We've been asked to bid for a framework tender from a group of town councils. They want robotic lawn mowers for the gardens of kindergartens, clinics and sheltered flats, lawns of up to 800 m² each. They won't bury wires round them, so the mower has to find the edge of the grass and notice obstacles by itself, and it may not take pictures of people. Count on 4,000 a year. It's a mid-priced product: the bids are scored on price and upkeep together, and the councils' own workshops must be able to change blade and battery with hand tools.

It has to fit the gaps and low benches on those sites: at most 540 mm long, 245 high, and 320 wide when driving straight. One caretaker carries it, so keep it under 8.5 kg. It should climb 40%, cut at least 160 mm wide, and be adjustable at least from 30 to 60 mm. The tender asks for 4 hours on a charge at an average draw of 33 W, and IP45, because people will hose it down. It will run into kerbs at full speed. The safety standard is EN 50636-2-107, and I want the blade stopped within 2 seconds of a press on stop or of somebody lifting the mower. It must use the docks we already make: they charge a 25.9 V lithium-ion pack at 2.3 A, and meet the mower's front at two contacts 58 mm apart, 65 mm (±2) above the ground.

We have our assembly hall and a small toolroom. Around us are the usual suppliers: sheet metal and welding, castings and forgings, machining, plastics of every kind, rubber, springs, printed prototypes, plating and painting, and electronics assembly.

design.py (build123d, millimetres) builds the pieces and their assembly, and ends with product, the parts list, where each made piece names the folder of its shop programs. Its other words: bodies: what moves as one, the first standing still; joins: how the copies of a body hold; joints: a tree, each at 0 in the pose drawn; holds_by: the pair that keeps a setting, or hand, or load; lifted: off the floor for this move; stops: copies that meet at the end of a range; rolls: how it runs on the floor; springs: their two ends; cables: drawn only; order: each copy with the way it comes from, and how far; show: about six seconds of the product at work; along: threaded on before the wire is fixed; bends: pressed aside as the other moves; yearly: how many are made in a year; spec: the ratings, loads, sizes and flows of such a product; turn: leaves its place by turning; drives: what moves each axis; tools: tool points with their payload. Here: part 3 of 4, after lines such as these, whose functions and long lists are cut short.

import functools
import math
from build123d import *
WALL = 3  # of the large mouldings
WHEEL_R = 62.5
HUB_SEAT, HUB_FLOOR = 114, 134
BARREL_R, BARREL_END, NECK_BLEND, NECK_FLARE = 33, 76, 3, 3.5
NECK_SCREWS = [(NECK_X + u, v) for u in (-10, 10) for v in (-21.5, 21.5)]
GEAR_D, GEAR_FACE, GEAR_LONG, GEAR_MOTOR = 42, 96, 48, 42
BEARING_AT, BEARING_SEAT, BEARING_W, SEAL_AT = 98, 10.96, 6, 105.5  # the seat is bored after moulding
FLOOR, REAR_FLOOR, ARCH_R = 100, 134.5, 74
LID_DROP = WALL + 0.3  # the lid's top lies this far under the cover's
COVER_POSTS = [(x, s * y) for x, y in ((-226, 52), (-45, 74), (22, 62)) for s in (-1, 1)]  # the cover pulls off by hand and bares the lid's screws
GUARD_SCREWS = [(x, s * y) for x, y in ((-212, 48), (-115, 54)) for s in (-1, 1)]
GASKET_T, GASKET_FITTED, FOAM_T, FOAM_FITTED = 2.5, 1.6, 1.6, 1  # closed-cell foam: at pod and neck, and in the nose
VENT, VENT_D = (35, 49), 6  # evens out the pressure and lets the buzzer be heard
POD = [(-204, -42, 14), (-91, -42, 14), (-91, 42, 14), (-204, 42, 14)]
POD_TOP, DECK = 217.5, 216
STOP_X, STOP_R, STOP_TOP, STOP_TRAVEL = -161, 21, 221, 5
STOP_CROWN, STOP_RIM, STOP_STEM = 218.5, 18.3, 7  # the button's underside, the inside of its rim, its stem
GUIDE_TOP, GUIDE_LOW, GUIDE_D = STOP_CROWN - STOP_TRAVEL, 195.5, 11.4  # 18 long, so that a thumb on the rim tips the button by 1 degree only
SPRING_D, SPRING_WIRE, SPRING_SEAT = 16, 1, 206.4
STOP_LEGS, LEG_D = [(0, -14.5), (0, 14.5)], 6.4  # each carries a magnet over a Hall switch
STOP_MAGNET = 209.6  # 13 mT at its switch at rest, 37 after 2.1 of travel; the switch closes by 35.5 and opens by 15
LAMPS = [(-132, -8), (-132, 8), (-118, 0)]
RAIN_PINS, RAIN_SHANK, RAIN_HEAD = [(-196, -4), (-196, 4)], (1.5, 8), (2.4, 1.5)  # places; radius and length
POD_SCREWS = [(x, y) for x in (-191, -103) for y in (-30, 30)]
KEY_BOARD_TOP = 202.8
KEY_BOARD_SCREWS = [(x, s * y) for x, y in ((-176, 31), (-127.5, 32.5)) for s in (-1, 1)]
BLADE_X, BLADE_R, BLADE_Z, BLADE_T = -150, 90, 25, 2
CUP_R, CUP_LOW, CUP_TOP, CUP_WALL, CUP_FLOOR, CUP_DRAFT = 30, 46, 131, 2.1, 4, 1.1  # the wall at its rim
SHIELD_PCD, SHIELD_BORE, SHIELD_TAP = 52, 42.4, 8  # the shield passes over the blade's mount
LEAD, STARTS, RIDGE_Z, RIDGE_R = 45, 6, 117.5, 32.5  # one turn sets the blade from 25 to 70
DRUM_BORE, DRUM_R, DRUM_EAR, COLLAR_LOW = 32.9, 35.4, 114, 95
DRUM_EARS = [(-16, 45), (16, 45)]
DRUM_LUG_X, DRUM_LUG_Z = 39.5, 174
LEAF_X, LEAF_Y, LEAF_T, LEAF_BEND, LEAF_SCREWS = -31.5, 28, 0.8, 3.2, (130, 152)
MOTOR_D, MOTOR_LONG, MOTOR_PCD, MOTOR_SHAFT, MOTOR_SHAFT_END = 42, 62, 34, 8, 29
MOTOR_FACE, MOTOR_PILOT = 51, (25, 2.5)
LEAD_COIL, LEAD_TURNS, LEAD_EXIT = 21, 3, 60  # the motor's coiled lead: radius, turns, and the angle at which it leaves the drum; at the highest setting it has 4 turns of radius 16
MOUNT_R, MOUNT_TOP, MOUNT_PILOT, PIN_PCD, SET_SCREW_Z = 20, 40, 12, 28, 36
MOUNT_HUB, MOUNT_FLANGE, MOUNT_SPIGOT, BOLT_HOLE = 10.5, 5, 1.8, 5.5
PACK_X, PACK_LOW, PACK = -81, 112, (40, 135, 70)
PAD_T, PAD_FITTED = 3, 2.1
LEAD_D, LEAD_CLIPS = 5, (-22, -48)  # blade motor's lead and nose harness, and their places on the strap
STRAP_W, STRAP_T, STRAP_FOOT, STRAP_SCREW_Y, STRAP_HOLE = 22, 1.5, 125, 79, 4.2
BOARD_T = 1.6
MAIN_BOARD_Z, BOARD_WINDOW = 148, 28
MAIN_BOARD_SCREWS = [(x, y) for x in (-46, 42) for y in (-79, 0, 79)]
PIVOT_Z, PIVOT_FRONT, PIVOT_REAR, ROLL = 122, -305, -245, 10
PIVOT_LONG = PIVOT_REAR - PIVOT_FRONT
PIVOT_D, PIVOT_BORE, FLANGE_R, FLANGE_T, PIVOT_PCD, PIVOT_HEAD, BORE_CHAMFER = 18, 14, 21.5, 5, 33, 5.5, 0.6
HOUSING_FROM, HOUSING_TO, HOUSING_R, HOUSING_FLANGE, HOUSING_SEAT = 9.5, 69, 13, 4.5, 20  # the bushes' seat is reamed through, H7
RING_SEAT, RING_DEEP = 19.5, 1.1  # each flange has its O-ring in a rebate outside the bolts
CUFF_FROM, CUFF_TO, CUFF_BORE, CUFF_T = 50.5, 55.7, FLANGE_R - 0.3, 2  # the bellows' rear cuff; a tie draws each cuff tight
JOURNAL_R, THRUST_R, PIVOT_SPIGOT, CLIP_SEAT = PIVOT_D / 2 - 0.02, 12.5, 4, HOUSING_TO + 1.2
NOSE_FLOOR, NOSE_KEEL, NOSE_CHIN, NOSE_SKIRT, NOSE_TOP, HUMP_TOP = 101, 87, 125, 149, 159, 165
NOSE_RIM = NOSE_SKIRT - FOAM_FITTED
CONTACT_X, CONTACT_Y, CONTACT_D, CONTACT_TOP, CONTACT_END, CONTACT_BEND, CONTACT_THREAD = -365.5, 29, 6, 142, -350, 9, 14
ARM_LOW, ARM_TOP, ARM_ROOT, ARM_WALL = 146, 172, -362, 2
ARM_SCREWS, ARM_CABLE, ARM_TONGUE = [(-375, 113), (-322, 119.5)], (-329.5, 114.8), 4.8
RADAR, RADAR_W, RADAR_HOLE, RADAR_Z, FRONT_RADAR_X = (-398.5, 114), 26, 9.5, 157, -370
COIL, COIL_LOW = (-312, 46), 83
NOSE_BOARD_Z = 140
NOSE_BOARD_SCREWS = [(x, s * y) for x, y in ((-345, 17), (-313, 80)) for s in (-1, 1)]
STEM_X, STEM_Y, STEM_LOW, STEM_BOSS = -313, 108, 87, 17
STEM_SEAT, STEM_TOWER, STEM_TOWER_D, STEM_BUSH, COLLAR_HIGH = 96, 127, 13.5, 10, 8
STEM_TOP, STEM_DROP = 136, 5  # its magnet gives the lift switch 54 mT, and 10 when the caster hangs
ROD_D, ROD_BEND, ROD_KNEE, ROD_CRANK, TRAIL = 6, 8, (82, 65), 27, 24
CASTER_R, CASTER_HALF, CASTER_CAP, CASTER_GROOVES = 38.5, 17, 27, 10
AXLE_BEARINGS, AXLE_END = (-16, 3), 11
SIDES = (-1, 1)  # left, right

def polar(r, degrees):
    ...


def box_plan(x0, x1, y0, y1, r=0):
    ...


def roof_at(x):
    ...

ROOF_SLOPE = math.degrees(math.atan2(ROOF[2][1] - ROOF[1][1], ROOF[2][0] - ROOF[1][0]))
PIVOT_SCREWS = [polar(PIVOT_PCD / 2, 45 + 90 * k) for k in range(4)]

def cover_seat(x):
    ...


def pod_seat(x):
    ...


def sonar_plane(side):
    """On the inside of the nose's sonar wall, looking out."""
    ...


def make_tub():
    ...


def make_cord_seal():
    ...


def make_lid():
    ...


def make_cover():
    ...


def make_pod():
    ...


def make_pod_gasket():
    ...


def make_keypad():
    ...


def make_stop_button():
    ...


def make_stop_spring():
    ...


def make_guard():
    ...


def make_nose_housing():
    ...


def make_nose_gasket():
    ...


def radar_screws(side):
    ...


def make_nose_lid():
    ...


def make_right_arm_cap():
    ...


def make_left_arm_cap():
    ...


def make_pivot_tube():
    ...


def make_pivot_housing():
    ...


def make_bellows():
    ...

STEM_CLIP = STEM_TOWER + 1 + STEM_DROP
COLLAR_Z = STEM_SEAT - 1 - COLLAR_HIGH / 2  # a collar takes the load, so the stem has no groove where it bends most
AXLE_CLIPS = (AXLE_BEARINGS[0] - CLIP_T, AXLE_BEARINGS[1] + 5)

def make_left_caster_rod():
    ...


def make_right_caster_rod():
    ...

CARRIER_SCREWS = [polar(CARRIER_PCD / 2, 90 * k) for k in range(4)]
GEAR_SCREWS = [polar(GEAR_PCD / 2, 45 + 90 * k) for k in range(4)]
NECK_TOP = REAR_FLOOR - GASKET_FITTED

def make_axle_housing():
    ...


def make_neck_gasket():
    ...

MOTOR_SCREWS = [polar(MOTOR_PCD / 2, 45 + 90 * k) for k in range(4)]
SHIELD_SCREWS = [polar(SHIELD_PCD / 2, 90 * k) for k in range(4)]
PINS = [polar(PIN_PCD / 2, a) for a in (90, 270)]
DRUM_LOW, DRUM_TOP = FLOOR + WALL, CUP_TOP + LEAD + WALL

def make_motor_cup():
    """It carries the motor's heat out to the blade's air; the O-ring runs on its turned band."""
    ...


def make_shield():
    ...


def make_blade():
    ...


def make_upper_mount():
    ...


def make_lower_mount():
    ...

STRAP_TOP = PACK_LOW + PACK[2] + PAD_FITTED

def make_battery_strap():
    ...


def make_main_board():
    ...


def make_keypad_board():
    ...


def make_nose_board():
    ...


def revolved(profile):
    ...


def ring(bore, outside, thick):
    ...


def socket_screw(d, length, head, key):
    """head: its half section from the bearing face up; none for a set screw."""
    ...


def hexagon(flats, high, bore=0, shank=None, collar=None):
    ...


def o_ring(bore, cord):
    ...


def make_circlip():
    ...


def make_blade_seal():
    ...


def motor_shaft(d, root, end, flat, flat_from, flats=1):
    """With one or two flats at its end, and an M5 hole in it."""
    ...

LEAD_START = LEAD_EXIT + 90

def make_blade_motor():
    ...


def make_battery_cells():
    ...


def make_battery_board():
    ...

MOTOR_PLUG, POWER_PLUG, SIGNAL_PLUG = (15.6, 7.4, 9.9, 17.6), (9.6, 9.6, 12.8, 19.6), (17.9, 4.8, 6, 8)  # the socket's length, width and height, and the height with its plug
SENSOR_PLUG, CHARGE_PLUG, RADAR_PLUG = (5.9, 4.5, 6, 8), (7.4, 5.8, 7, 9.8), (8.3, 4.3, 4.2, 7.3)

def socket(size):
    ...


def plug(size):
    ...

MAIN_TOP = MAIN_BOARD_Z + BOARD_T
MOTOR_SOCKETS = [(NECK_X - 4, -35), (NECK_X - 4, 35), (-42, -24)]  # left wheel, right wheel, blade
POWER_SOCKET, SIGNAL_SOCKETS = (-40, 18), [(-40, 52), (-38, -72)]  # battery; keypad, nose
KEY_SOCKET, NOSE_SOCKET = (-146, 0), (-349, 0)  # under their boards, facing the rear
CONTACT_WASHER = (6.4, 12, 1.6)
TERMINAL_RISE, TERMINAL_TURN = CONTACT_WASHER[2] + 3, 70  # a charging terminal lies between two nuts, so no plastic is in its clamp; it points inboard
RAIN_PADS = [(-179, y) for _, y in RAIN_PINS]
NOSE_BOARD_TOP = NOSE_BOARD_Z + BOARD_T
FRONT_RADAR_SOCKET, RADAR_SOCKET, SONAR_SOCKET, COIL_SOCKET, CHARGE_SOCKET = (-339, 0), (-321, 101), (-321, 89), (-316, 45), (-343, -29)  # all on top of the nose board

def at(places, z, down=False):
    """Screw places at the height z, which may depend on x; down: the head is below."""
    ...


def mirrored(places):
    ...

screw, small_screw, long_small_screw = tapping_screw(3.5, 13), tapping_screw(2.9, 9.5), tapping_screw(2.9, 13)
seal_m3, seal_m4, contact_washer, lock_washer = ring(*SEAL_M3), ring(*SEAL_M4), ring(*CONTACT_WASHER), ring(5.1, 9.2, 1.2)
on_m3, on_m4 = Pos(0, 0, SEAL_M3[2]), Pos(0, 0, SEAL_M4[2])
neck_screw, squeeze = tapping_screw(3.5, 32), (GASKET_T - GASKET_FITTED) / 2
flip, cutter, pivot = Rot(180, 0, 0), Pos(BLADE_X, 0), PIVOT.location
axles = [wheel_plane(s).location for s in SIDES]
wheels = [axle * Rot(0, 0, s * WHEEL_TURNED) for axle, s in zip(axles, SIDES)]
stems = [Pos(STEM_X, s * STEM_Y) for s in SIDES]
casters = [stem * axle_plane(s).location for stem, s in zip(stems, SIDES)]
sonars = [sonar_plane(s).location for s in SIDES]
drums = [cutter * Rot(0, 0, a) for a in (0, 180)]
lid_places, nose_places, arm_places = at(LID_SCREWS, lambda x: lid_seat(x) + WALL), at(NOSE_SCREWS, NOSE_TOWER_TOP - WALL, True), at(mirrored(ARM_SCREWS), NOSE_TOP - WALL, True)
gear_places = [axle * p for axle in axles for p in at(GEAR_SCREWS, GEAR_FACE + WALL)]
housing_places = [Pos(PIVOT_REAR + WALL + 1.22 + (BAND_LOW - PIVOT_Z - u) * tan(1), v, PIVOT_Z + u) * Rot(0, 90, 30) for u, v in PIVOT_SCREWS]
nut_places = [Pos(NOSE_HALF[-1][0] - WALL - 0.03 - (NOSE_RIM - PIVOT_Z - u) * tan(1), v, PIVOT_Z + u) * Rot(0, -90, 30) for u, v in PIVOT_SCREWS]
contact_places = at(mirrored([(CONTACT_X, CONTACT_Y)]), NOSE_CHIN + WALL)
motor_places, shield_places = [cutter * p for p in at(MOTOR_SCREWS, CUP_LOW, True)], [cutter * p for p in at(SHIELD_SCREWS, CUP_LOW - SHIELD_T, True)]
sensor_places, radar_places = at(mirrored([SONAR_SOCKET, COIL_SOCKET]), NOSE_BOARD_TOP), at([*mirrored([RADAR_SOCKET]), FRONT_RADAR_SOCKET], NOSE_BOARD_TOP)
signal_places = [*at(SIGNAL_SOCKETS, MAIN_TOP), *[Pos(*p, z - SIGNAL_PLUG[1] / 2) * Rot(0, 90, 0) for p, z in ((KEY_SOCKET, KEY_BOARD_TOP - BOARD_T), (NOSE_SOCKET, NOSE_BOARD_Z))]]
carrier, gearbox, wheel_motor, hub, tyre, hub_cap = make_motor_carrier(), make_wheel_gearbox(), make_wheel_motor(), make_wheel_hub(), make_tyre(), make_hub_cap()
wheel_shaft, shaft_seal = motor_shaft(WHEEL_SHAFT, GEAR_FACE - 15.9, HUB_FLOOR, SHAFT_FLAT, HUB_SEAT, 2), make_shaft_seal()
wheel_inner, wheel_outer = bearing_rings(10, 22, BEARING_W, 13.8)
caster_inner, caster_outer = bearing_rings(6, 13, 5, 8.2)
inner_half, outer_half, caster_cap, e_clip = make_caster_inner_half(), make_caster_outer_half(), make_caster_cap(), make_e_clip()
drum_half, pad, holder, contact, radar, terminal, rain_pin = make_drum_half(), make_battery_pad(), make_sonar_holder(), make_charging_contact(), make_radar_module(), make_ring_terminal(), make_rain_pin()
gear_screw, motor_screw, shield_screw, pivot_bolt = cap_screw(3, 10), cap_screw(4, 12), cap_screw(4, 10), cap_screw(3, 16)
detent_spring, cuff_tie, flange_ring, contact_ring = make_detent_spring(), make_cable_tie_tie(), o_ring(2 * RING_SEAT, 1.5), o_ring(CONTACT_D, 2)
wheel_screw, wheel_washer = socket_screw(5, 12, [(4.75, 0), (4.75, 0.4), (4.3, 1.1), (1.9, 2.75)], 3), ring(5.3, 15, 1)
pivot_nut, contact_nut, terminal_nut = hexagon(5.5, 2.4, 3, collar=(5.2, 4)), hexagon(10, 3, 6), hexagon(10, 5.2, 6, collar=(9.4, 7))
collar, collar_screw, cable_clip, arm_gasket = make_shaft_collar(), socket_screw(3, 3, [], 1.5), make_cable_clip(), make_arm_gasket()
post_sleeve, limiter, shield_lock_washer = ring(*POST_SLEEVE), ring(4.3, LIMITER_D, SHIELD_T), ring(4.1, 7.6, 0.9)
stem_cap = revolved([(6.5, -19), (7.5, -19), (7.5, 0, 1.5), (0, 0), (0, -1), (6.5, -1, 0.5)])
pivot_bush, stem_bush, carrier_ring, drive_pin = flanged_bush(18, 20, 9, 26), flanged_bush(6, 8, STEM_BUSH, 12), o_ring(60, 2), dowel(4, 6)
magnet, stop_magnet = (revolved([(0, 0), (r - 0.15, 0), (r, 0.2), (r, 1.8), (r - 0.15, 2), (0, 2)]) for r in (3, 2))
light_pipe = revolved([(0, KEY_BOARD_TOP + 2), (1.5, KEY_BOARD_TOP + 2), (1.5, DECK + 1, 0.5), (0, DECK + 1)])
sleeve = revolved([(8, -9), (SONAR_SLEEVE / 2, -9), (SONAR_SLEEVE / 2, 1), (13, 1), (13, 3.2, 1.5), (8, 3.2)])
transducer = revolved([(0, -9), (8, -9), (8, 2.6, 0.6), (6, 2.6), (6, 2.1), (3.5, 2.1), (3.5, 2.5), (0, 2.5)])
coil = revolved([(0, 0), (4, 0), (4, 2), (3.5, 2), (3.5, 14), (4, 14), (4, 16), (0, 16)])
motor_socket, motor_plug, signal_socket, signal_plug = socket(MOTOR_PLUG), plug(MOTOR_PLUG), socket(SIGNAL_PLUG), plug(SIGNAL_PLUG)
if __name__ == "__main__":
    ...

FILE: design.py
    sensor_socket, sensor_plug, radar_socket, radar_plug = socket(SENSOR_PLUG), plug(SENSOR_PLUG), socket(RADAR_PLUG), plug(RADAR_PLUG)
    assembly = Compound(children=[
        Pos() * make_tub(),  # Tub-1
        Pos(*VENT, REAR_FLOOR + WALL) * revolved(box_plan(0, VENT_D + 1, 0, 0.3)),  # Vent membrane-1
        Pos() * make_cord_seal(),  # Cord seal-1
        Pos() * make_lid(),  # Lid-1
        *[p * seal_m4 for p in lid_places],  # Lid screw seal
        *[p * on_m4 * screw for p in lid_places],  # Lid screw

        Pos() * make_cover(),  # Cover-1
        *[p * post_sleeve for p in at(COVER_POSTS, lambda x: cover_seat(x) + 1)],  # Cover sleeve
        Pos(POD[0][0], 0, roof_at(POD[0][0]) - LID_DROP - squeeze) * Rot(0, -ROOF_SLOPE, 0) * make_pod_gasket(),  # Pod gasket-1
        Pos() * make_pod(),  # Pod-1
        *[p * long_small_screw for p in at(POD_SCREWS, lambda x: pod_seat(x) + 1.5, True)],  # Pod screw
        Pos() * make_keypad(),  # Keypad-1
        Pos(STOP_X, 0) * make_stop_button(),  # Stop button-1
        *[Pos(STOP_X, 0) * p * stop_magnet for p in at(STOP_LEGS, STOP_MAGNET)],  # Stop magnet
        Pos(STOP_X, 0, SPRING_SEAT) * make_stop_spring(),  # Stop spring-1
        Pos(STOP_X, 0, GUIDE_LOW) * flip * ring(3.2, 9, 0.8),  # Stop washer-1
        Pos(STOP_X, 0, GUIDE_LOW - 0.8) * flip * small_screw,  # Stop screw-1
        *[p * rain_pin for p in at(RAIN_PINS, DECK - 1)],  # Rain pin
        *[p * light_pipe for p in at(LAMPS, 0)],  # Light pipe
        Pos(0, 0, KEY_BOARD_TOP - BOARD_T) * make_keypad_board(),  # Keypad board-1
        *[p * small_screw for p in at(KEY_BOARD_SCREWS, KEY_BOARD_TOP - BOARD_T, True)],  # Keypad board screw
        Pos() * make_guard(),  # Guard-1
        *[p * screw for p in at(GUARD_SCREWS, FLOOR - WALL, True)],  # Guard screw
        Pos(0, 0, MAIN_BOARD_Z) * make_main_board(),  # Main board-1
        *[p * small_screw for p in at(MAIN_BOARD_SCREWS, MAIN_TOP)],  # Main board screw
        *[p * motor_socket for p in at(MOTOR_SOCKETS, MAIN_TOP)],  # Motor socket
        *[p * motor_plug for p in at(MOTOR_SOCKETS, MAIN_TOP)],  # Motor plug
        Pos(*POWER_SOCKET, MAIN_TOP) * socket(POWER_PLUG),  # Battery socket-1
        Pos(*POWER_SOCKET, MAIN_TOP) * plug(POWER_PLUG),  # Battery plug-1
        *[p * signal_socket for p in signal_places],  # Signal socket
        *[p * signal_plug for p in signal_places],  # Signal plug
        Pos(PACK_X, 0, PACK_LOW) * make_battery_cells(),  # Battery cells-1
        Pos(PACK_X, 0, PACK_LOW) * make_battery_board(),  # Battery protection-1
        *[Pos(PACK_X, 0, z - (PAD_T - PAD_FITTED) / 2) * pad for z in (PACK_LOW - PAD_FITTED, PACK_LOW + PACK[2])],  # Battery pad
        Pos(PACK_X, 0) * make_battery_strap(),  # Battery strap-1
        *[p * screw for p in at(mirrored([(PACK_X, STRAP_SCREW_Y)]), STRAP_FOOT + STRAP_T)],  # Strap screw
        *[Pos(PACK_X, y, STRAP_TOP + STRAP_T) * cable_clip for y in LEAD_CLIPS],  # Cable clip
        Pos() * make_axle_housing(),  # Axle housing-1
        Pos(0, 0, NECK_TOP - squeeze) * make_neck_gasket(),  # Neck gasket-1
        *[p * neck_screw for p in at(NECK_SCREWS, REAR_FLOOR + WALL)],  # Neck screw
        *[axle * carrier for axle in axles],  # Motor carrier
        *[axle * Pos(0, 0, BARREL_END - 1.3) * carrier_ring for axle in axles],  # Carrier O-ring
        *[axle * p * screw for axle in axles for p in at(CARRIER_SCREWS, BARREL_END + WALL)],  # Carrier screw
        *[axle * wheel_motor for axle in axles],  # Wheel motor
        *[axle * gearbox for axle in axles],  # Wheel gearbox
        *[wheel * wheel_shaft for wheel in wheels],  # Wheel shaft
        *[p * seal_m3 for p in gear_places],  # Gearbox screw seal
        *[p * on_m3 * gear_screw for p in gear_places],  # Gearbox screw
        *[axle * Pos(0, 0, BEARING_AT) * wheel_outer for axle in axles],  # Wheel bearing outer ring
        *[axle * Pos(0, 0, BEARING_AT) * wheel_inner for axle in axles],  # Wheel bearing inner ring
        *[axle * Pos(0, 0, SEAL_AT + 7) * flip * shaft_seal for axle in axles],  # Shaft seal
        *[wheel * hub for wheel in wheels],  # Wheel hub
        *[wheel * tyre for wheel in wheels],  # Tyre
        *[wheel * Pos(0, 0, HUB_FLOOR) * wheel_washer for wheel in wheels],  # Wheel washer
        *[wheel * Pos(0, 0, HUB_FLOOR + 1) * lock_washer for wheel in wheels],  # Wheel lock washer
        *[wheel * Pos(0, 0, HUB_FLOOR + 2.2) * wheel_screw for wheel in wheels],  # Wheel screw
        *[wheel * hub_cap for wheel in wheels],  # Hub cap
        cutter * Pos(0, 0, DRUM_LOW - 1.8) * o_ring(60, 3),  # Cup O-ring-1
        *[drum * drum_half for drum in drums],  # Drum half
        *[drum * Pos(DRUM_LUG_X, -WALL, DRUM_LUG_Z) * Rot(90, 0, 0) * small_screw for drum in drums],  # Drum lug screw
        *[cutter * p * screw for p in at(mirrored(DRUM_EARS), DRUM_EAR + WALL)],  # Drum screw
        *[drum * detent_spring for drum in drums],  # Detent spring
        *[drum * Pos(LEAF_X, LEAF_Y + LEAF_T, z) * Rot(-90, 0, 0) * small_screw for drum in drums for z in LEAF_SCREWS],  # Detent screw
        cutter * make_motor_cup(),  # Motor cup-1
        cutter * Pos(0, 0, CUP_LOW) * flip * make_blade_seal(),  # Blade seal-1
        cutter * make_blade_motor(),  # Blade motor-1
        cutter * motor_shaft(MOTOR_SHAFT, MOTOR_FACE + MOTOR_LONG - 8.1, MOTOR_SHAFT_END, 0.5, MOUNT_TOP),  # Blade shaft-1
        *[p * seal_m4 for p in motor_places],  # Motor screw seal
        *[p * on_m4 * motor_screw for p in motor_places],  # Blade motor screw
        cutter * make_shield(),  # Shield-1
        *[p * flip * limiter for p in shield_places],  # Compression limiter
        *[p * shield_lock_washer for p in shield_places],  # Shield lock washer
        *[p * Pos(0, 0, 0.9) * shield_screw for p in shield_places],  # Shield screw
        cutter * make_upper_mount(),  # Upper mount-1
        cutter * Pos(MOTOR_SHAFT / 2 + 5.5, 0, SET_SCREW_Z) * Rot(0, 90, 0) * socket_screw(4, 6, [], 2),  # Set screw-1
        *[cutter * p * drive_pin for p in at(PINS, BLADE_Z + 0.2)],  # Drive pin
        cutter * make_blade(),  # Blade-1
        cutter * Pos(0, 0, BLADE_Z) * make_lower_mount(),  # Lower mount-1
        cutter * Pos(0, 0, BLADE_Z - BLADE_T - 1) * ring(5.3, 10, 1),  # Blade washer-1
        cutter * Pos(0, 0, BLADE_Z - BLADE_T - 2.2) * lock_washer,  # Lock washer-1
        cutter * Pos(0, 0, BLADE_Z - BLADE_T - 2.2) * flip * hexagon(8, 3.5, shank=(5, 20)),  # Blade bolt-1
        pivot * make_pivot_housing(),  # Pivot housing-1
        pivot * Pos(0, 0, PIVOT_LONG - RING_DEEP / 2) * flange_ring,  # Housing O-ring-1
        *[pivot * p * pivot_bolt for p in at(PIVOT_SCREWS, PIVOT_LONG - HOUSING_FLANGE, True)],  # Pivot housing screw
        *[p * pivot_nut for p in housing_places],  # Housing nut
        *[pivot * p * pivot_bush for p in (Pos(0, 0, HOUSING_FROM) * flip, Pos(0, 0, HOUSING_TO))],  # Pivot bush
        pivot * make_bellows(),  # Bellows-1
        *[pivot * Pos(0, 0, z) * Rot(0, 0, 90) * Rot(90, 0, 0) * cuff_tie for z in (FLANGE_T - 1.8, CUFF_TO - 2.5)],  # Cuff tie
        pivot * make_pivot_tube(),  # Pivot tube-1
        pivot * Pos(0, 0, RING_DEEP / 2) * flange_ring,  # Tube O-ring-1
        pivot * Pos(0, 0, CLIP_SEAT + 0.05) * make_circlip(),  # Circlip-1
        *[pivot * p * pivot_bolt for p in at(PIVOT_SCREWS, FLANGE_T)],  # Pivot bolt
        *[p * pivot_nut for p in nut_places],  # Pivot nut
        Pos() * make_nose_housing(),  # Nose housing-1
        Pos(0, 0, NOSE_RIM) * make_nose_gasket(),  # Nose gasket-1
        Pos() * make_nose_lid(),  # Nose lid-1
        *[p * seal_m4 for p in nose_places],  # Nose screw seal
        *[p * on_m4 * screw for p in nose_places],  # Nose screw
        Pos() * make_left_arm_cap(),  # Left arm cap-1
        Pos() * make_right_arm_cap(),  # Right arm cap-1
        *[Pos(0, 0, ARM_TOP - ARM_WALL) * p * arm_gasket for p in (flip, Pos(0, 0, -FOAM_T))],  # Arm gasket
        *[p * seal_m3 for p in arm_places],  # Arm screw seal
        *[p * on_m3 * long_small_screw for p in arm_places],  # Arm screw
        *[p * radar for p in (*at(mirrored([RADAR]), RADAR_Z), Pos(FRONT_RADAR_X, 0, NOSE_CHIN + WALL + RADAR_W / 2) * Rot(0, 90, 0))],  # Radar module
        *[p * small_screw for s in SIDES for p in at(radar_screws(s), RADAR_Z + BOARD_T)],  # Radar screw
        *[sonar * holder for sonar in sonars],  # Sonar holder
        *[sonar * sleeve for sonar in sonars],  # Sonar sleeve
        *[sonar * transducer for sonar in sonars],  # Sonar transducer
        *[p * coil for p in at(mirrored([COIL]), COIL_LOW + 2)],  # Loop coil
        *[Pos(CONTACT_X, s * CONTACT_Y) * contact for s in SIDES],  # Charging contact
        *[p * Pos(0, 0, -1.6) * contact_ring for p in contact_places],  # Contact seal
        *[p * contact_washer for p in contact_places],  # Contact washer
        *[p * Pos(0, 0, CONTACT_WASHER[2]) * contact_nut for p in contact_places],  # Contact nut
        *[p * Pos(0, 0, TERMINAL_RISE) * Rot(0, 0, -s * TERMINAL_TURN) * terminal for p, s in zip(contact_places, SIDES)],  # Ring terminal
        *[p * Pos(0, 0, TERMINAL_RISE + 0.8) * terminal_nut for p in contact_places],  # Terminal nut
        Pos(0, 0, NOSE_BOARD_Z) * make_nose_board(),  # Nose board-1
        *[p * small_screw for p in at(NOSE_BOARD_SCREWS, NOSE_BOARD_TOP)],  # Nose board screw
        *[p * sensor_socket for p in sensor_places],  # Sensor socket
        *[p * sensor_plug for p in sensor_places],  # Sensor plug
        *[p * radar_socket for p in radar_places],  # Radar socket
        *[p * radar_plug for p in radar_places],  # Radar plug
        Pos(*CHARGE_SOCKET, NOSE_BOARD_TOP) * socket(CHARGE_PLUG),  # Charge socket-1
        Pos(*CHARGE_SOCKET, NOSE_BOARD_TOP) * plug(CHARGE_PLUG),  # Charge plug-1
        *[stem * p * stem_bush for stem in stems for p in (Pos(0, 0, STEM_SEAT) * flip, Pos(0, 0, STEM_TOWER))],  # Stem bush
        stems[0] * make_left_caster_rod(),  # Left caster rod-1
        stems[1] * make_right_caster_rod(),  # Right caster rod-1
        *[stem * Pos(0, 0, COLLAR_Z) * collar for stem in stems],  # Stem collar
        *[stem * Pos(ROD_D, 0, COLLAR_Z) * Rot(0, 90, 0) * collar_screw for stem in stems],  # Collar screw
        *[stem * Pos(0, 0, STEM_CLIP) * e_clip for stem in stems],  # Stem clip
        *[stem * Pos(0, 0, NOSE_BOARD_Z - 0.1) * stem_cap for stem in stems],  # Stem cap
        *[stem * Pos(0, 0, STEM_TOP) * magnet for stem in stems],  # Lift magnet
        *[caster * Pos(0, 0, z) * e_clip for caster in casters for z in AXLE_CLIPS],  # Axle clip
        *[caster * Pos(0, 0, z) * caster_inner for caster in casters for z in AXLE_BEARINGS],  # Caster bearing inner ring
        *[caster * Pos(0, 0, z) * caster_outer for caster in casters for z in AXLE_BEARINGS],  # Caster bearing outer ring
        *[caster * flip * inner_half for caster in casters],  # Caster inner half
        *[caster * outer_half for caster in casters],  # Caster outer half
        *[caster * caster_cap for caster in casters],  # Caster cap
    ])


# ---------------------------------------------------------------- the product
def copies(name, *numbers):
    """Copies 1 to n of a piece, or those from one number to another."""
    return [f"{name}-{k}" for k in range(numbers[0] if len(numbers) > 1 else 1, numbers[-1] + 1)]


def made(folder, material, finish, **more):
    return {"folder": folder, "material": material, "finish": finish, **more}


def bought(name, material, finish, grams, **more):
    return {"bought": name, "material": material, "finish": finish, "grams": grams, **more}


def tapped(d, pitch, places, start, end):
    return [{"male": False, "d": d, "pitch": pitch, "from": [x, y, start], "to": [x, y, end]} for x, y in places]


def put(what, way=None, travel=30, **more):
    return {"put": [what] if isinstance(what, str) else what, **({"from": list(way), "travel": travel} if way else {}), **more}


MATT, GLOSS, RUBBER = "#2b2b2d plastic", "#0c0c0d plastic", "black rubber"
ABOVE, BELOW, AHEAD, BEHIND, LEFT, RIGHT = (0, 0, 1), (0, 0, -1), (-1, 0, 0), (1, 0, 0), (0, -1, 0), (0, 1, 0)
HANDS = [(1, "left", -1), (2, "right", 1)]
NOSE_PLUGS = [("Sensor", 4), ("Radar", 3), ("Charge", 1)]
GEARMOTOR = "brushless motor 42 mm with planetary gearbox 60:1, 24 V, 70 rpm, 2.5 N m, 1.2 A, Hall sensors"
BLADE_MOTOR = "brushless motor 42 mm, 24 V, 60 W, 4000 rpm, 0.14 N m, Hall sensors, coiled lead"
BATTERY = "lithium-ion battery pack 25.9 V 7 Ah, 7S2P 18650, with protection board and thermistor"
CASTER_BEARING = "sealed ball bearing 686-2RS, 6 x 13 x 5"
SONAR = "sealed ultrasonic transducer 40 kHz, 16 mm, in its decoupling sleeve"


def sealed(screw, seal, way, travel, *numbers):
    return [put(copies(name, *numbers), way, travel) for name in (seal, screw)]


def drive_steps(k, hand, s):
    out, inward = (0, s, 0), (0, -s, 0)
    return [{"group": f"{hand} drive", "steps": [
        put(f"Motor carrier-{k}"), put([f"Wheel bearing outer ring-{k}", f"Wheel bearing inner ring-{k}"], inward, 40),
        put([f"Wheel gearbox-{k}", f"Wheel motor-{k}", f"Wheel shaft-{k}"], inward, 70),  # the shaft is drawn in by its M5 hole, against a tube that bears on the inner ring through the empty seal bore
        *sealed("Gearbox screw", "Gearbox screw seal", out, 28, 4 * k - 3, 4 * k),
        put(f"Shaft seal-{k}", out, 35)]},  # greased, over a fitting sleeve that keeps its lip off the shaft's flats
        put(f"Carrier O-ring-{k}", out, 10),  # greased, into the barrel's rebate, where the chamfer of the carrier's spigot enters it
        put(f"@{hand} drive", out, 80), put(copies("Carrier screw", 4 * k - 3, 4 * k), out, 20)]


def wheel_steps(k, hand, s):
    out = (0, s, 0)
    return [{"group": f"{hand} wheel", "steps": [put(f"Wheel hub-{k}"), put(f"Tyre-{k}", (0, -s, 0), 80)]},
            put(f"@{hand} wheel", out, 85), put(f"Wheel washer-{k}", out, 12), put(f"Wheel lock washer-{k}", out, 12), put(f"Wheel screw-{k}", out, 22), put(f"Hub cap-{k}", out, 10)]


def rod_steps(k, hand, s):
    normal = sonar_plane(s).z_dir
    return [{"group": f"{hand} sonar", "steps": [put(f"Sonar holder-{k}"), put([f"Sonar sleeve-{k}", f"Sonar transducer-{k}"], normal, 25)]}, put(f"@{hand} sonar", sonar_plane(s).y_dir * math.copysign(1, sonar_plane(s).y_dir.Z), 50),
            put(f"Stem bush-{2 * k - 1}", BELOW, 12), put(f"Stem bush-{2 * k}", ABOVE, 30),
            {"group": f"{hand} rod", "steps": [put(f"{hand.title()} caster rod-1"), put(f"Stem collar-{k}", ABOVE, 55), put(f"Collar screw-{k}", BEHIND, 8), put(f"Axle clip-{2 * k - 1}", AHEAD, 10), put(f"Lift magnet-{k}", ABOVE, 5)]},
            put(f"@{hand} rod", BELOW, 55), put(f"Stem clip-{k}", path=[[-9, 0, 0], [0, 0, 25]]), put(f"Stem cap-{k}", ABOVE, 30)]


def caster_steps(k, hand, s):
    out = (0, s, 0)
    rings = [[f"Caster bearing outer ring-{n}", f"Caster bearing inner ring-{n}"] for n in (2 * k - 1, 2 * k)]
    return [{"group": f"{hand} caster", "steps": [put(f"Caster inner half-{k}"), put(rings[0], (0, -s, 0), 10), put(rings[1], out, 10), put(f"Caster outer half-{k}", out, 12)]},
            put(f"@{hand} caster", out, 32), put(f"Axle clip-{2 * k}", path=[[-9, 0, 0], [0, 14 * s, 0]]), put(f"Caster cap-{k}", out, 8)]


def cable(d, *points, finish=RUBBER):
    return {"d": d, "finish": finish, "through": [[body, list(p), list(way)] for body, p, way in points]}


def wheel_cable(s, socket_at):
    x, y = socket_at
    top = MAIN_TOP + MOTOR_PLUG[3]
    return cable(4, ("frame", (x, 9 * s, WHEEL_R + GEAR_D / 2), ABOVE), ("frame", (x, 9 * s, top + 2), ABOVE), ("frame", (x, (9 * s + y) / 2, top + 15), (0, s, 0)), ("frame", (x, y, top), BELOW))


def clipped(y):
    return [("frame", (PACK_X + x, y, STRAP_TOP + STRAP_T + LEAD_D / 2 + 1.5), BEHIND) for x in (-6, 6)]


def battery_lead(d, beside, finish):
    x, y = POWER_SOCKET[0], POWER_SOCKET[1] + beside
    return cable(d, ("frame", (PACK_X + PACK[0] / 2 + 2, y, PACK_LOW + PACK[2] - 6), ABOVE), ("frame", (-49.5, y, 187.5), BEHIND), ("frame", (x, y, MAIN_TOP + POWER_PLUG[3]), BELOW), finish=finish)


def blade_lead():
    """From the motor's elbow in a left-hand coil up the drum, which takes the cup's turn and lift; then over the battery to its socket."""
    low, top, steps = MOTOR_FACE + MOTOR_LONG + LEAD_D / 2 + 0.5, DRUM_TOP + LEAD_D / 2 + 0.5, 4 * LEAD_TURNS + 1
    rise, coil = (top - low) / (steps - 1), []
    for k in range(steps + 1):
        angle = LEAD_START - 90 * k
        (x, y), (u, v) = polar(LEAD_COIL if k else 15, angle), polar(math.pi / 2 * LEAD_COIL, angle - 90)
        coil.append(("cutting unit" if k < 2 else "frame", (BLADE_X + x, y, low + rise * max(k - 1, 0)), (u, v, rise * bool(k))))
    return cable(LEAD_D, *coil, *clipped(LEAD_CLIPS[0]), ("frame", (-60, -23, 189.5), BEHIND), ("frame", (*MOTOR_SOCKETS[2], MAIN_TOP + MOTOR_PLUG[3]), BELOW))


def nose_lead(d, s, points, socket_at, size, finish=RUBBER):
    """A lead in the nose through points of its right side, each with its direction; it comes down into its plug."""
    points = [*points, ((*socket_at, NOSE_BOARD_TOP + size[3]), BELOW)]
    return cable(d, *[("nose", (x, s * y, z), (u, s * v, w)) for (x, y, z), (u, v, w) in points], finish=finish)


def nose_cables(s):
    """Each lead comes up past the board's edge; an arm radar's hangs in a loop, so that the lid lifts by 70 before it is unplugged."""
    plane, (u, v), high = sonar_plane(1), polar(1, -TERMINAL_TURN), NOSE_BOARD_TOP + 12
    radar = [((RADAR[0] + 6, RADAR[1] - 3, RADAR_Z + 3.5), BEHIND), ((-381, 104, 164), BEHIND), ((-366, 108.5, 165), (1, 0.6, 0)), ((-352, 116, 165), BEHIND), ((*ARM_CABLE, 157), BELOW),
             ((-329.5, 112, 116), BELOW), ((-329.5, 108, 112), LEFT), ((-329.5, 104, 116), ABOVE), ((-329.5, 101, high - 4.3), ABOVE), ((-325.2, 101, high), BEHIND)]
    sonar = [(tuple(plane.from_local_coords((0, 0, -9))), tuple(-plane.z_dir)), ((-330.5, 91, 136), ABOVE), ((-330.5, 89, high - 4.7), ABOVE), ((-325.7, 89, high), BEHIND)]
    coil = [[((COIL[0], COIL[1] + k, COIL_LOW + 18), ABOVE), ((-308, COIL[1] + k, 132), ABOVE), ((-308, COIL[1] + k, high - 4), ABOVE), ((-312, COIL[1] + k, high), AHEAD)] for k in SIDES]
    pole = CHARGE_SOCKET[1] + 1.25 * s
    charge = [((CONTACT_X + 16.5 * u, s * (CONTACT_Y + 16.5 * v), NOSE_CHIN + WALL + TERMINAL_RISE + 2), (u, s * v, 0)), ((-356.5, 6 * s - 1, 143), ABOVE), ((-352 + 1.5 * s, -16, high + 2), (0.4, -1, 0.2)), ((-346.5, pole + 3, high + 3.5), (1, -1, 0))]
    return [nose_lead(1, s, radar, RADAR_SOCKET, RADAR_PLUG, "white plastic"), nose_lead(1.5, s, sonar, SONAR_SOCKET, SENSOR_PLUG),
            *[nose_lead(1, s, lead, (COIL_SOCKET[0], COIL_SOCKET[1] + k), SENSOR_PLUG) for lead, k in zip(coil, SIDES)],
            nose_lead(1.6, 1, charge, (CHARGE_SOCKET[0], pole), CHARGE_PLUG, "red plastic" if s < 0 else RUBBER),
            cable(1, ("frame", (RAIN_PINS[0][0], s * RAIN_PINS[1][1], DECK - 9), BELOW), ("frame", (-189, s * RAIN_PINS[1][1], 197), BEHIND), ("frame", (*RAIN_PADS[s > 0], KEY_BOARD_TOP - BOARD_T), ABOVE))]


product = {
    "name": "Robotic lawn mower with radar nose",
    "yearly": 4000,
    "pieces": {
        "Tub": made("tub", "ASA", MATT), "Lid": made("lid", "ASA", GLOSS), "Cover": made("cover", "ASA", GLOSS), "Pod": made("pod", "ASA", GLOSS),
        "Pod gasket": made("pod_gasket", "foam", "dark grey foam"), "Keypad": made("keypad", "rubber CR", "#303032 rubber"),
        "Stop button": made("stop_button", "PA6", "#d02a2a plastic"),
        "Stop spring": made("stop_spring", "stainless steel 304", "steel"), "Rain pin": made("rain_pin", "brass C260", "nickel"),
        "Guard": made("guard", "ASA", MATT), "Shield": made("shield", "PP", MATT),
        "Main board": made("main_board", "FR4", "green"), "Keypad board": made("keypad_board", "FR4", "green"), "Nose board": made("nose_board", "FR4", "green"),
        "Battery pad": made("battery_pad", "foam", "dark grey foam"), "Battery strap": made("battery_strap", "galvanised steel DX51D", "zinc steel"),
        "Axle housing": made("axle_housing", "PA6-GF30", MATT), "Neck gasket": made("neck_gasket", "foam", "dark grey foam"), "Motor carrier": made("motor_carrier", "PA6-GF30", MATT),
        "Wheel hub": made("wheel_hub", "PA6-GF30", MATT), "Tyre": made("tyre", "rubber NR", "#232324 rubber"), "Hub cap": made("hub_cap", "PP", MATT),
        "Drum half": made("drum_half", "acetal (POM)", "white plastic"), "Motor cup": made("motor_cup", "aluminium A380", "aluminium", threads=tapped(4, 0.7, SHIELD_SCREWS, CUP_LOW, CUP_LOW + SHIELD_TAP)),
        "Detent spring": made("detent_spring", "stainless spring steel 301", "steel", flexible=True),
        "Upper mount": made("upper_mount", "aluminium 6061-T6", "aluminium", threads=[{"male": False, "d": 4, "pitch": 0.7, "from": [MOUNT_HUB, 0, SET_SCREW_Z], "to": [MOTOR_SHAFT / 2, 0, SET_SCREW_Z]}]),
        "Blade": made("blade", "stainless steel 420", "steel"), "Lower mount": made("lower_mount", "stainless steel 304", "steel"),
        "Pivot housing": made("pivot_housing", "PA6-GF30", MATT), "Pivot tube": made("pivot_tube", "stainless steel 303", "steel"), "Bellows": made("bellows", "rubber EPDM", RUBBER),
        "Nose housing": made("nose_housing", "ASA", MATT), "Nose gasket": made("nose_gasket", "foam", "dark grey foam"), "Nose lid": made("nose_lid", "ASA", MATT),
        "Left arm cap": made("left_arm_cap", "ASA", MATT), "Right arm cap": made("right_arm_cap", "ASA", MATT), "Arm gasket": made("arm_gasket", "foam", "dark grey foam"),
        "Sonar holder": made("sonar_holder", "ASA", MATT),
        "Charging contact": made("charging_contact", "stainless steel 316", "steel", threads=[{"male": True, "d": 6, "pitch": 1, "from": [0, 0, CONTACT_TOP], "to": [0, 0, CONTACT_TOP - CONTACT_THREAD]}]),
        "Left caster rod": made("left_caster_rod", "stainless steel 304", "steel"), "Right caster rod": made("right_caster_rod", "stainless steel 304", "steel"),  # both of hard-drawn rod
        "Caster inner half": made("caster_inner_half", "PA6", GLOSS), "Caster outer half": made("caster_outer_half", "PA6", GLOSS), "Caster cap": made("caster_cap", "ASA", GLOSS),

        "Wheel motor": bought(GEARMOTOR, "steel", "blackened steel", 290),
        "Wheel gearbox": bought(GEARMOTOR, "steel and zinc", "steel", 350, threads=tapped(3, 0.5, GEAR_SCREWS, GEAR_FACE, GEAR_FACE - 7)),
        "Wheel shaft": bought(GEARMOTOR, "steel C45", "steel", 30, threads=tapped(5, 0.8, [(0, 0)], HUB_FLOOR, HUB_FLOOR - 13)),
        "Blade motor": bought(BLADE_MOTOR, "steel", "blackened steel", 420, threads=tapped(4, 0.7, MOTOR_SCREWS, MOTOR_FACE, MOTOR_FACE + 8)),
        "Blade shaft": bought(BLADE_MOTOR, "stainless steel", "steel", 27, threads=tapped(5, 0.8, [(0, 0)], MOTOR_SHAFT_END, MOTOR_SHAFT_END + 13)),
        "Battery cells": bought(BATTERY, "cells in holders and a sleeve", "#2a5db0 plastic", 780), "Battery protection": bought(BATTERY, "FR4", "green", 20),
        "Radar module": bought("radar module 60 GHz, 5 V 0.4 W, 26 x 26", "FR4", "green", 4),
        "Sonar transducer": bought(SONAR, "aluminium", "#3a3a3c paint", 5), "Sonar sleeve": bought(SONAR, "rubber", RUBBER, 3),
        "Loop coil": bought("ferrite bobbin coil 100 mH, 8 x 16", "copper on ferrite", "copper", 4),
        "Light pipe": bought("light pipe 3 x 12", "PC", "clear", 0.1),
        "Vent membrane": bought("acoustic vent membrane 14 mm, self-adhesive, IP67", "ePTFE", "white plastic", 0.05),
        "Cord seal": bought("silicone sponge cord 3 mm, spliced to a loop of 1090", "silicone", "grey rubber", 6),
        "Motor socket": bought("Micro-Fit 3.0 header, 8-way, keyed, 8.5 A", "PA6", "black plastic", 1.2), "Motor plug": bought("Micro-Fit 3.0 plug, 8-way, keyed, 8.5 A", "PA6", "black plastic", 2),
        "Battery socket": bought("Mini-Fit Plus header, 4-way, keyed, 13 A", "PA6", "white plastic", 1.8), "Battery plug": bought("Mini-Fit Plus plug, 4-way, keyed, 13 A", "PA6", "white plastic", 2.5),
        "Signal socket": bought("JST PH header, 8-way, keyed, 2 A", "PA6", "white plastic", 0.5), "Signal plug": bought("JST PH plug, 8-way, keyed, 2 A", "PA6", "white plastic", 0.5),
        "Sensor socket": bought("JST PH header, 2-way, keyed, 2 A", "PA6", "white plastic", 0.15), "Sensor plug": bought("JST PH plug, 2-way, keyed, 2 A", "PA6", "white plastic", 0.15),
        "Radar socket": bought("JST GH header, 4-way, keyed, 1 A", "PA6", "white plastic", 0.15), "Radar plug": bought("JST GH plug, 4-way, keyed, 1 A", "PA6", "white plastic", 0.15),
        "Charge socket": bought("JST XH header, 2-way, keyed, 3 A", "PA6", "white plastic", 0.25), "Charge plug": bought("JST XH plug, 2-way, keyed, 3 A", "PA6", "white plastic", 0.25),
        "Ring terminal": bought("ring terminal 1.5 mm2, M6", "tinned copper", "tin", 1),
        "Shaft seal": bought("rotary shaft seal 10 x 22 x 7, type AS, nbr", "rubber", RUBBER, 4.6),
        "Blade seal": bought("rotary shaft seal 8 x 16 x 5, type AS, nbr", "rubber", RUBBER, 1.5),
        "Pivot bush": bought("flanged plain bush 18 x 20 x 9, flange 26, plastic", "filled pa6 with solid lubricant", "dark grey plastic", 1.1),
        "Stem bush": bought("flanged plain bush 6 x 8 x 10, flange 12, plastic", "filled pa6 with solid lubricant", "dark grey plastic", 0.4),
        "Stem collar": bought("shaft collar 6 x 12 x 8, tapped M3, stainless", "stainless steel", "steel", 5, threads=[{"male": False, "d": 3, "pitch": 0.5, "from": [ROD_D, 0, 0], "to": [ROD_D / 2, 0, 0]}]),
        "Stem cap": bought("rubber end cap 13 x 19, EPDM", "rubber EPDM", RUBBER, 1.1),
        "Cover sleeve": bought("rubber sleeve 4.5 x 9 x 6, EPDM", "rubber EPDM", RUBBER, 0.35),
        "Cuff tie": bought("cable tie 2.5 x 200, nylon, 80 N", "pa66", "black plastic", 0.54, flexible=True),
        "Cable clip": bought("self-adhesive cable clip for 5 mm", "PA6", "white plastic", 0.4),
        "Compression limiter": bought("compression limiter M4, 4.3 x 6 x 3, aluminium", "aluminium", "aluminium", 0.11),
        "Shield lock washer": bought("spring lock washer M4, DIN 127 B, 4.1 x 7.6 x 0.9", "spring steel", "steel", 0.2),
        **dict.fromkeys(("Gearbox screw seal", "Arm screw seal"), bought("bonded seal M3, 3.05 x 6.35 x 1.22, nitrile", "steel and nitrile", "zinc steel", 0.15)),

        **dict.fromkeys(("Lid screw seal", "Nose screw seal", "Motor screw seal"), bought("bonded seal M4, 4.5 x 7 x 1, nitrile", "steel and nitrile", "zinc steel", 0.12)),
        "Stop washer": bought("large or penny washer ISO7093 M3, 9 x 0.8, zinc steel", "steel", "zinc steel", 0.35),
        "Circlip": bought("shaft circlip DIN 471 18 x 1.2, groove 17 x 1.3", "spring steel", "blackened steel", 1.1),
        "Wheel washer": bought("large or penny washer ISO7093 M5, 15 x 1, zinc steel", "steel", "zinc steel", 1.2),
        **dict.fromkeys(("Lock washer", "Wheel lock washer"), bought("spring lock washer M5, DIN 127 B, 5.1 x 9.2 x 1.2", "spring steel", "steel", 0.4)),
        "Caster bearing inner ring": bought(CASTER_BEARING, "stainless bearing steel", "steel", 0.9), "Caster bearing outer ring": bought(CASTER_BEARING, "stainless bearing steel", "steel", 1.8),
        **{name: {"bought": size} for size, names in {
            "TAPPING 3.5x13": ["Lid screw", "Guard screw", "Strap screw", "Carrier screw", "Drum screw", "Nose screw"], "TAPPING 3.5x32": ["Neck screw"],
            "TAPPING 2.9x9.5": ["Keypad board screw", "Main board screw", "Drum lug screw", "Detent screw", "Radar screw", "Nose board screw", "Stop screw"],
            "TAPPING 2.9x13": ["Pod screw", "Arm screw"],
            # motor, gearbox and set screws carry a thread-locking patch; the other machine screws have a lock washer or lock nut
            "ISO4762 M3x10": ["Gearbox screw"], "ISO4762 M4x12": ["Blade motor screw"], "ISO4762 M4x10": ["Shield screw"], "ISO4762 M3x16": ["Pivot bolt", "Pivot housing screw"],
            "ISO7380 M5x12": ["Wheel screw"], "ISO4017 M5x20": ["Blade bolt"],
            "ISO4026 M4x6": ["Set screw"], "ISO4026 M3x3": ["Collar screw"], "ISO10511 M3": ["Pivot nut", "Housing nut"], "ISO4035 M6": ["Contact nut"], "ISO7040 M6": ["Terminal nut"],
            "ISO7089 M5": ["Blade washer"], "ISO7089 M6": ["Contact washer"], "ISO2338 4x6": ["Drive pin"],
            "DIN6799 5": ["Stem clip", "Axle clip"], "MAGNET 4x2": ["Stop magnet"], "MAGNET 6x2": ["Lift magnet"],
            "ORING 60x2": ["Carrier O-ring"], "ORING 60x3": ["Cup O-ring"], "ORING 39x1.5": ["Housing O-ring", "Tube O-ring"], "ORING 6x2": ["Contact seal"],
            "BEARING 6900": ["Wheel bearing inner ring", "Wheel bearing outer ring"]}.items() for name in names},
    },
    "bodies": {
        "frame": ["Tub-1"],
        **{f"{hand} wheel": [f"{name}-{k}" for name in ("Wheel hub", "Tyre", "Hub cap", "Wheel washer", "Wheel lock washer", "Wheel screw", "Wheel shaft", "Wheel bearing inner ring")] for k, hand, _ in HANDS},
        "cutting unit": ["Motor cup-1", "Blade motor-1", "Blade seal-1", "Shield-1", *(copy for name in ("Motor screw seal", "Blade motor screw", "Compression limiter", "Shield lock washer", "Shield screw") for copy in copies(name, 4))],
        "blade": ["Blade-1", "Blade shaft-1", "Upper mount-1", "Lower mount-1", "Set screw-1", "Blade washer-1", "Lock washer-1", "Blade bolt-1", *copies("Drive pin", 2)],
        "stop button": ["Stop button-1", *copies("Stop magnet", 2), "Stop washer-1", "Stop screw-1"],
        "nose": ["Signal socket-4", "Signal plug-4", *(copy for name, count in {
            "Nose housing": 1, "Nose lid": 1, "Nose gasket": 1, "Nose screw": 6, "Nose screw seal": 6, "Left arm cap": 1, "Right arm cap": 1, "Arm gasket": 2, "Arm screw": 4, "Arm screw seal": 4,
            "Radar module": 3, "Radar screw": 4, "Sonar holder": 2, "Sonar sleeve": 2, "Sonar transducer": 2, "Loop coil": 2, "Charging contact": 2, "Contact seal": 2, "Contact washer": 2, "Contact nut": 2, "Ring terminal": 2,
            "Sensor socket": 4, "Sensor plug": 4, "Radar socket": 3, "Radar plug": 3, "Charge socket": 1, "Charge plug": 1,
            "Terminal nut": 2, "Nose board": 1, "Nose board screw": 4, "Stem bush": 4, "Stem cap": 2, "Pivot tube": 1, "Tube O-ring": 1, "Circlip": 1, "Pivot bolt": 4, "Pivot nut": 4}.items() for copy in copies(name, count))],
        **{f"{hand} caster rod": [f"{hand.title()} caster rod-1", *(f"{name}-{k}" for name in ("Lift magnet", "Stem collar", "Collar screw", "Stem clip")),
                                  *(copy for name in ("Axle clip", "Caster bearing inner ring") for copy in copies(name, 2 * k - 1, 2 * k))] for k, hand, _ in HANDS},
        **{f"{hand} caster": [f"Caster inner half-{k}", f"Caster outer half-{k}", f"Caster cap-{k}", *copies("Caster bearing outer ring", 2 * k - 1, 2 * k)] for k, hand, _ in HANDS},
    },
    "joins": [
        ["Keypad-1", "Pod-1", "glue"],  # its inner ring is bonded under the stop button's rim too, and goes down with it
        ["Blade seal-1", "Motor cup-1", "press"], ["Bellows-1", "Pivot housing-1", "press"],
        *[[tie, "Bellows-1", "tie"] for tie in copies("Cuff tie", 2)],  # the front cuff and its tie turn with the nose, and the folds twist
        *[pair for sleeve in copies("Cover sleeve", 6) for pair in ([sleeve, "Lid-1", "press"], ["Cover-1", sleeve, "snap"])],
        ["Circlip-1", "Pivot tube-1", "snap"], ["Battery pad-1", "Tub-1", "glue"], ["Battery pad-2", "Battery strap-1", "glue"], ["Nose gasket-1", "Nose housing-1", "glue"],  # their foam is self-adhesive
        ["Vent membrane-1", "Tub-1", "glue"], ["Battery socket-1", "Main board-1", "solder"], ["Battery protection-1", "Battery cells-1", "glue"],  # it lies inside the pack's shrunk sleeve
        ["Battery plug-1", "Battery socket-1", "press"],  # battery and motor plugs latch, and the contacts inside all plugs are left undrawn
        *[[pipe, "Pod-1", "glue"] for pipe in copies("Light pipe", 3)],
        *[pair for k in (1, 2, 3) for pair in ([f"Motor socket-{k}", "Main board-1", "solder"], [f"Motor plug-{k}", f"Motor socket-{k}", "press"])],
        *[pair for k, board in enumerate(("Main board-1", "Main board-1", "Keypad board-1", "Nose board-1"), 1) for pair in ([f"Signal socket-{k}", board, "solder"], [f"Signal plug-{k}", f"Signal socket-{k}", "press"])],
        *[pair for name, count in NOSE_PLUGS for k in range(1, count + 1) for pair in ([f"{name} socket-{k}", "Nose board-1", "solder"], [f"{name} plug-{k}", f"{name} socket-{k}", "press"])],
        *[pair for k, hand, _ in HANDS for pair in (
            [f"Stop magnet-{k}", "Stop button-1", "glue"], [f"Rain pin-{k}", "Pod-1", "glue"], [f"Cable clip-{k}", "Battery strap-1", "glue"], [f"Pivot bush-{k}", "Pivot housing-1", "press"], [f"Drive pin-{k}", "Upper mount-1", "press"], [f"Loop coil-{k}", "Nose housing-1", "glue"],
            [f"Wheel bearing outer ring-{k}", f"Motor carrier-{k}", "press"], [f"Wheel bearing inner ring-{k}", f"Wheel shaft-{k}", "press"], [f"Shaft seal-{k}", f"Motor carrier-{k}", "press"],  # the shaft's few microns of oversize are left undrawn
            [f"Hub cap-{k}", f"Wheel hub-{k}", "snap"], [f"Arm gasket-{k}", f"{hand.title()} arm cap-1", "glue"], [f"Sonar holder-{k}", "Nose housing-1", "glue"], [f"Sonar sleeve-{k}", f"Sonar holder-{k}", "press"],
            [f"Stem clip-{k}", f"{hand.title()} caster rod-1", "snap"], [f"Stem cap-{k}", "Nose housing-1", "press"],
            [f"Lift magnet-{k}", f"{hand.title()} caster rod-1", "glue"], [f"Caster outer half-{k}", f"Caster inner half-{k}", "weld"], [f"Caster cap-{k}", f"Caster outer half-{k}", "snap"],
            *[pair for n in (2 * k - 1, 2 * k) for pair in (
                [f"Stem bush-{n}", "Nose housing-1", "press"], [f"Axle clip-{n}", f"{hand.title()} caster rod-1", "snap"],
                [f"Caster bearing outer ring-{n}", f"Caster inner half-{k}", "press"])])],
    ],
    "joints": [
        *[{"name": f"{hand} wheel", "type": "hinge", "on": "frame", "moves": f"{hand} wheel", "at": [0, s * BEARING_AT, WHEEL_R], "axis": [0, -1, 0]} for _, hand, s in HANDS],
        {"name": "cutting height", "type": "screw", "on": "frame", "moves": "cutting unit", "at": [BLADE_X, 0, RIDGE_Z], "axis": [0, 0, 1], "pitch": LEAD, "range": [0, 360], "holds_by": ["Detent spring-1", "Motor cup-1"]},
        {"name": "blade", "type": "hinge", "on": "cutting unit", "moves": "blade", "at": [BLADE_X, 0, CUP_LOW], "axis": [0, 0, 1]},
        {"name": "nose roll", "type": "hinge", "on": "frame", "moves": "nose", "at": [PIVOT_REAR, 0, PIVOT_Z], "axis": [1, 0, 0], "range": [-ROLL, ROLL], "holds_by": "load", "lifted": True},
        *[{"name": f"{hand} swivel", "type": "turn-slide", "on": "nose", "moves": f"{hand} caster rod", "at": [STEM_X, s * STEM_Y, STEM_SEAT], "axis": [0, 0, -1],
           "range": {"slide": [0, STEM_DROP], "turn": [-180, 180]}, "holds_by": "load", "lifted": True} for _, hand, s in HANDS],  # it swivels without end on the ground, and drops only when lifted
        *[{"name": f"{hand} caster", "type": "hinge", "on": f"{hand} caster rod", "moves": f"{hand} caster", "at": [STEM_X + TRAIL, s * STEM_Y, CASTER_R], "axis": [0, -1, 0]} for _, hand, s in HANDS],
        {"name": "stop", "type": "slide", "on": "frame", "moves": "stop button", "at": [STOP_X, 0, STOP_TOP], "axis": [0, 0, -1], "range": [0, STOP_TRAVEL]},
    ],
    "stops": [
        *[{"joint": "nose roll", "at": s * ROLL, "between": ["Pivot bolt-1", "Pivot housing-1"]} for s in SIDES],  # all four bolt heads meet their ribs together
        *[{"joint": "cutting height", "at": a, "between": ["Motor cup-1", "Drum half-1"]} for a in (0, 360)],
        {"joint": "stop", "at": 0, "between": ["Stop washer-1", "Pod-1"]}, {"joint": "stop", "at": STOP_TRAVEL, "between": ["Stop button-1", "Pod-1"]},
    ],
    "bends": [*[[spring, "Motor cup-1"] for spring in copies("Detent spring", 2)], ["Keypad-1", "Stop button-1"]],
    "springs": [{"copy": "Stop spring-1", "from": ["frame", [STOP_X, 0, SPRING_SEAT]], "to": ["stop button", [STOP_X, 0, STOP_CROWN]]}],
    "drives": [
        *[{"joint": f"{hand} wheel", "by": [f"Wheel gearbox-{k}", f"Wheel shaft-{k}"], "rated": 2.5, "peak": 6, "speed": 420} for k, hand, _ in HANDS],
        {"joint": "blade", "by": ["Blade motor-1", "Blade shaft-1"], "rated": 0.14, "peak": 0.27, "speed": 24000},
    ],
    "tools": [{"on": "Blade-1", "at": [BLADE_X, 0, BLADE_Z], "payload_kg": 0}],
    "rolls": {"along": [-1, 0, 0], "wheels": [*[[f"{hand} wheel", f"Tyre-{k}"] for k, hand, _ in HANDS], *[[f"{hand} caster", f"Caster inner half-{k}", f"Caster outer half-{k}"] for k, hand, _ in HANDS]]},
    # Supply rails:
    #   25.9 V (21 to 29.4), 5.5 A rated and 12 A for a moment: battery, through its plug, a 10 A fuse and the main switch (a 50 A FET), to the three drivers and the converters
    #     The ON key latches that switch; the OFF key or the controller opens it, and then the pack feeds nothing
    #   Charging, 2.3 A: nose contacts, through a FET and a diode to the fuse; the controller, which the dock wakes, closes that FET only from 0 to 45 C at the pack's thermistor and until the pack is full
    #   12 V, 0.05 A: linear regulator on the main board, for the drivers' gates
    #   5 V, 0.6 A: step-down converter on the main board, for the motors' Hall sensors, the keypad and the nose
    #   3.3 V, 0.15 A: a regulator on each board, for controllers, stop latch, inclinometer, Bluetooth and keypad
    # Left and right wheel motor (1.2 A, 3 A peak) with Hall sensors: a DRV8312 each (3.5 A, 6.5 A peak), by an 8-core lead through the axle's neck; they brake by shorting their phases, and a brake relay each does so when the drivers are cut
    # Blade motor (3.1 A, 6 A peak) with Hall sensors: the third DRV8312, by a coiled 8-core lead; when its 8 A brake relay drops, two resistors stop the blade in 1.4 s
    # Stop button: two magnets and two Hall switches on the keypad board; one tells the controller, the other opens the RUN line in the keypad's ribbon, as a broken core or a loose plug does
    #   That clears a latch on the main board, which cuts all three drivers and drops the three brake relays at once, whatever the controller does; only the ON key sets it again
    # Lift: a caster that drops takes its magnet from a Hall switch on the nose board and opens the GROUNDED line, which cuts and brakes likewise until the controller arms the drives anew; once open for 0.5 s, it clears the latch too
    #   All four switches lie face up and are unipolar, so every magnet has its north pole up: the stop magnets turn south to a switch's face, the lift magnets north to its back, through the board
    # Keys, lamps and rain pins: keypad board, same ribbon
    # Radars (each on a bus of its own), sonars (100 V from a transformer each), loop coils, lift switches and charging contacts: nose board, by an 8-core harness through the pivot tube
    "cables": [
        *[wheel_cable(s, socket_at) for s, socket_at in zip(SIDES, MOTOR_SOCKETS)],
        blade_lead(),
        battery_lead(2.4, -3, "red plastic"), battery_lead(2.4, 0, RUBBER), battery_lead(1.2, 3, "white plastic"),  # plus, minus, thermistor
        cable(1.2, ("frame", (KEY_SOCKET[0] + SIGNAL_PLUG[3], 0, KEY_BOARD_TOP - BOARD_T - SIGNAL_PLUG[1] / 2), BEHIND), ("frame", (-116, 10, 191.5), (1, 0.5, -0.1)), ("frame", (PACK_X, 36, 190), (1, 0.6, 0)),
              ("frame", (-45, 44, 189), BEHIND), ("frame", (-5, 50, 185), (1, 0, -0.4)), ("frame", (2, 52, 178), BELOW), ("frame", (-20, 52, 172), AHEAD),  # a loop, so that the lid lifts before its plug is pulled
              ("frame", (*SIGNAL_SOCKETS[0], MAIN_TOP + SIGNAL_PLUG[3]), BELOW), finish="grey plastic"),
        cable(LEAD_D, ("nose", (NOSE_SOCKET[0] + SIGNAL_PLUG[3], 0, NOSE_BOARD_Z - SIGNAL_PLUG[1] / 2 - 0.3), BEHIND), ("nose", (PIVOT_FRONT - 4, 0, PIVOT_Z), BEHIND), ("nose", (PIVOT_FRONT + HOUSING_TO + 5, 0, PIVOT_Z), BEHIND),
              ("frame", (-194, -28, 128), (1, -0.7, 0.3)), ("frame", (-150, -47, 152), (1, 0, 0.9)), ("frame", (-104, -48, 189), (1, 0, 0.15)), *clipped(LEAD_CLIPS[1]), ("frame", (-56, -55, 187), (1, -0.7, -0.3)),
              ("frame", (*SIGNAL_SOCKETS[1], MAIN_TOP + SIGNAL_PLUG[3]), BELOW)),
        nose_lead(1, 1, [((FRONT_RADAR_X + BOARD_T + 2.5, 0, 146), BEHIND), ((-358, 0, 158), BEHIND), ((-344, 0, 157), (1, 0, -0.2))], FRONT_RADAR_SOCKET, RADAR_PLUG, "white plastic"),
        *nose_cables(-1), *nose_cables(1),
    ],
    "order": [
        put("Tub-1"), put("Vent membrane-1", ABOVE, 30),
        {"group": "pivot housing", "steps": [put("Pivot housing-1"), put("Pivot bush-1", AHEAD, 20), put("Pivot bush-2", BEHIND, 20), put("Housing O-ring-1", BEHIND, 15)]},
        put(copies("Housing nut", 2, 3), ABOVE, 55), put("@pivot housing", AHEAD, 20), put(["Housing nut-1", "Housing nut-4"], ABOVE, 35), put(copies("Pivot housing screw", 4), AHEAD, 70),
        put("Bellows-1", AHEAD, 55), put("Cuff tie-2", in_place="tied"),
        {"group": "axle", "steps": [put("Axle housing-1"), *drive_steps(*HANDS[0]), *drive_steps(*HANDS[1]), put("Neck gasket-1", ABOVE, 5)]},
        put("@axle", BELOW, 50), put(copies("Neck screw", 4), ABOVE, 80),
        put("Cup O-ring-1", ABOVE, 90),
        {"group": "height unit", "steps": [
            put("Motor cup-1"), put("Blade seal-1", BELOW, 10), put(["Blade motor-1", "Blade shaft-1"], ABOVE, 105), *sealed("Blade motor screw", "Motor screw seal", BELOW, 25, 4),
            {"group": "upper mount", "steps": [put("Upper mount-1"), put(copies("Drive pin", 2), BELOW, 10)]}, put("@upper mount", BELOW, 20), put("Set screw-1", BEHIND, 20),
            put("Drum half-1", RIGHT, 45), put("Drum half-2", LEFT, 45), put("Drum lug screw-1", LEFT, 15), put("Drum lug screw-2", RIGHT, 15),
            put("Detent spring-1", AHEAD, 20), put(copies("Detent screw", 2), RIGHT, 15), put("Detent spring-2", BEHIND, 20), put(copies("Detent screw", 3, 4), LEFT, 15)]},
        put("@height unit", ABOVE, 155), put(copies("Drum screw", 4), ABOVE, 85),
        {"group": "nose", "steps": [
            put("Nose housing-1"), *rod_steps(*HANDS[0]), *rod_steps(*HANDS[1]), put(copies("Loop coil", 2), ABOVE, 70),
            put(copies("Charging contact", 2), BELOW, 70), *[put(copies(name, 2), ABOVE, 25) for name in ("Contact seal", "Contact washer", "Contact nut", "Ring terminal", "Terminal nut")], put("Radar module-3", ABOVE, 25),
            {"group": "pivot tube", "steps": [put("Pivot tube-1"), put("Tube O-ring-1", AHEAD, 8)]},
            put(copies("Pivot nut", 2, 3), ABOVE, 45), put("@pivot tube", BEHIND, 10), put(["Pivot nut-1", "Pivot nut-4"], ABOVE, 25), put(copies("Pivot bolt", 4), BEHIND, 20),
            {"group": "nose board", "steps": [put("Nose board-1"), *[put(copies(f"{name} socket", count), ABOVE, 8) for name, count in NOSE_PLUGS], put("Signal socket-4", BELOW, 5), put("Signal plug-4", BEHIND, 8)]},
            put("@nose board", ABOVE, 25), put(copies("Nose board screw", 4), ABOVE, 20), *[put(copies(f"{name} plug", count), ABOVE, 15) for name, count in NOSE_PLUGS], put("Nose gasket-1", ABOVE, 10),
            {"group": "nose lid", "steps": [
                put("Nose lid-1"), put(copies("Radar module", 2), ABOVE, 15), put(copies("Radar screw", 4), ABOVE, 20),
                *[step for k, hand, _ in HANDS for step in ({"group": f"{hand} arm cap", "steps": [put(f"{hand.title()} arm cap-1"), put(f"Arm gasket-{k}", BELOW, 15)]}, put(f"@{hand} arm cap", ABOVE, 15))],
                *sealed("Arm screw", "Arm screw seal", BELOW, 35, 4)]},
            put("@nose lid", ABOVE, 25), *sealed("Nose screw", "Nose screw seal", BELOW, 70, 6), *caster_steps(*HANDS[0]), *caster_steps(*HANDS[1])]},
        put("@nose", AHEAD, 80), put("Cuff tie-1", in_place="tied"), put("Circlip-1", path=[[8, 0, 0], [0, 0, 60]]),
        {"group": "main board", "steps": [put("Main board-1"), put([*copies("Motor socket", 3), "Battery socket-1", *copies("Signal socket", 2)], ABOVE, 10)]},
        put("@main board", ABOVE, 45), put(copies("Main board screw", 6), ABOVE, 45),
        put("Battery pad-1", ABOVE, 80), put(["Battery cells-1", "Battery protection-1"], ABOVE, 80), put("Battery pad-2", ABOVE, 10), put("Battery strap-1", ABOVE, 70), put(copies("Strap screw", 2), ABOVE, 75),
        put(copies("Cable clip", 2), ABOVE, 10), put([*copies("Motor plug", 3), *copies("Signal plug", 2)], ABOVE, 45), put("Battery plug-1", ABOVE, 45), put("Cord seal-1", ABOVE, 45),
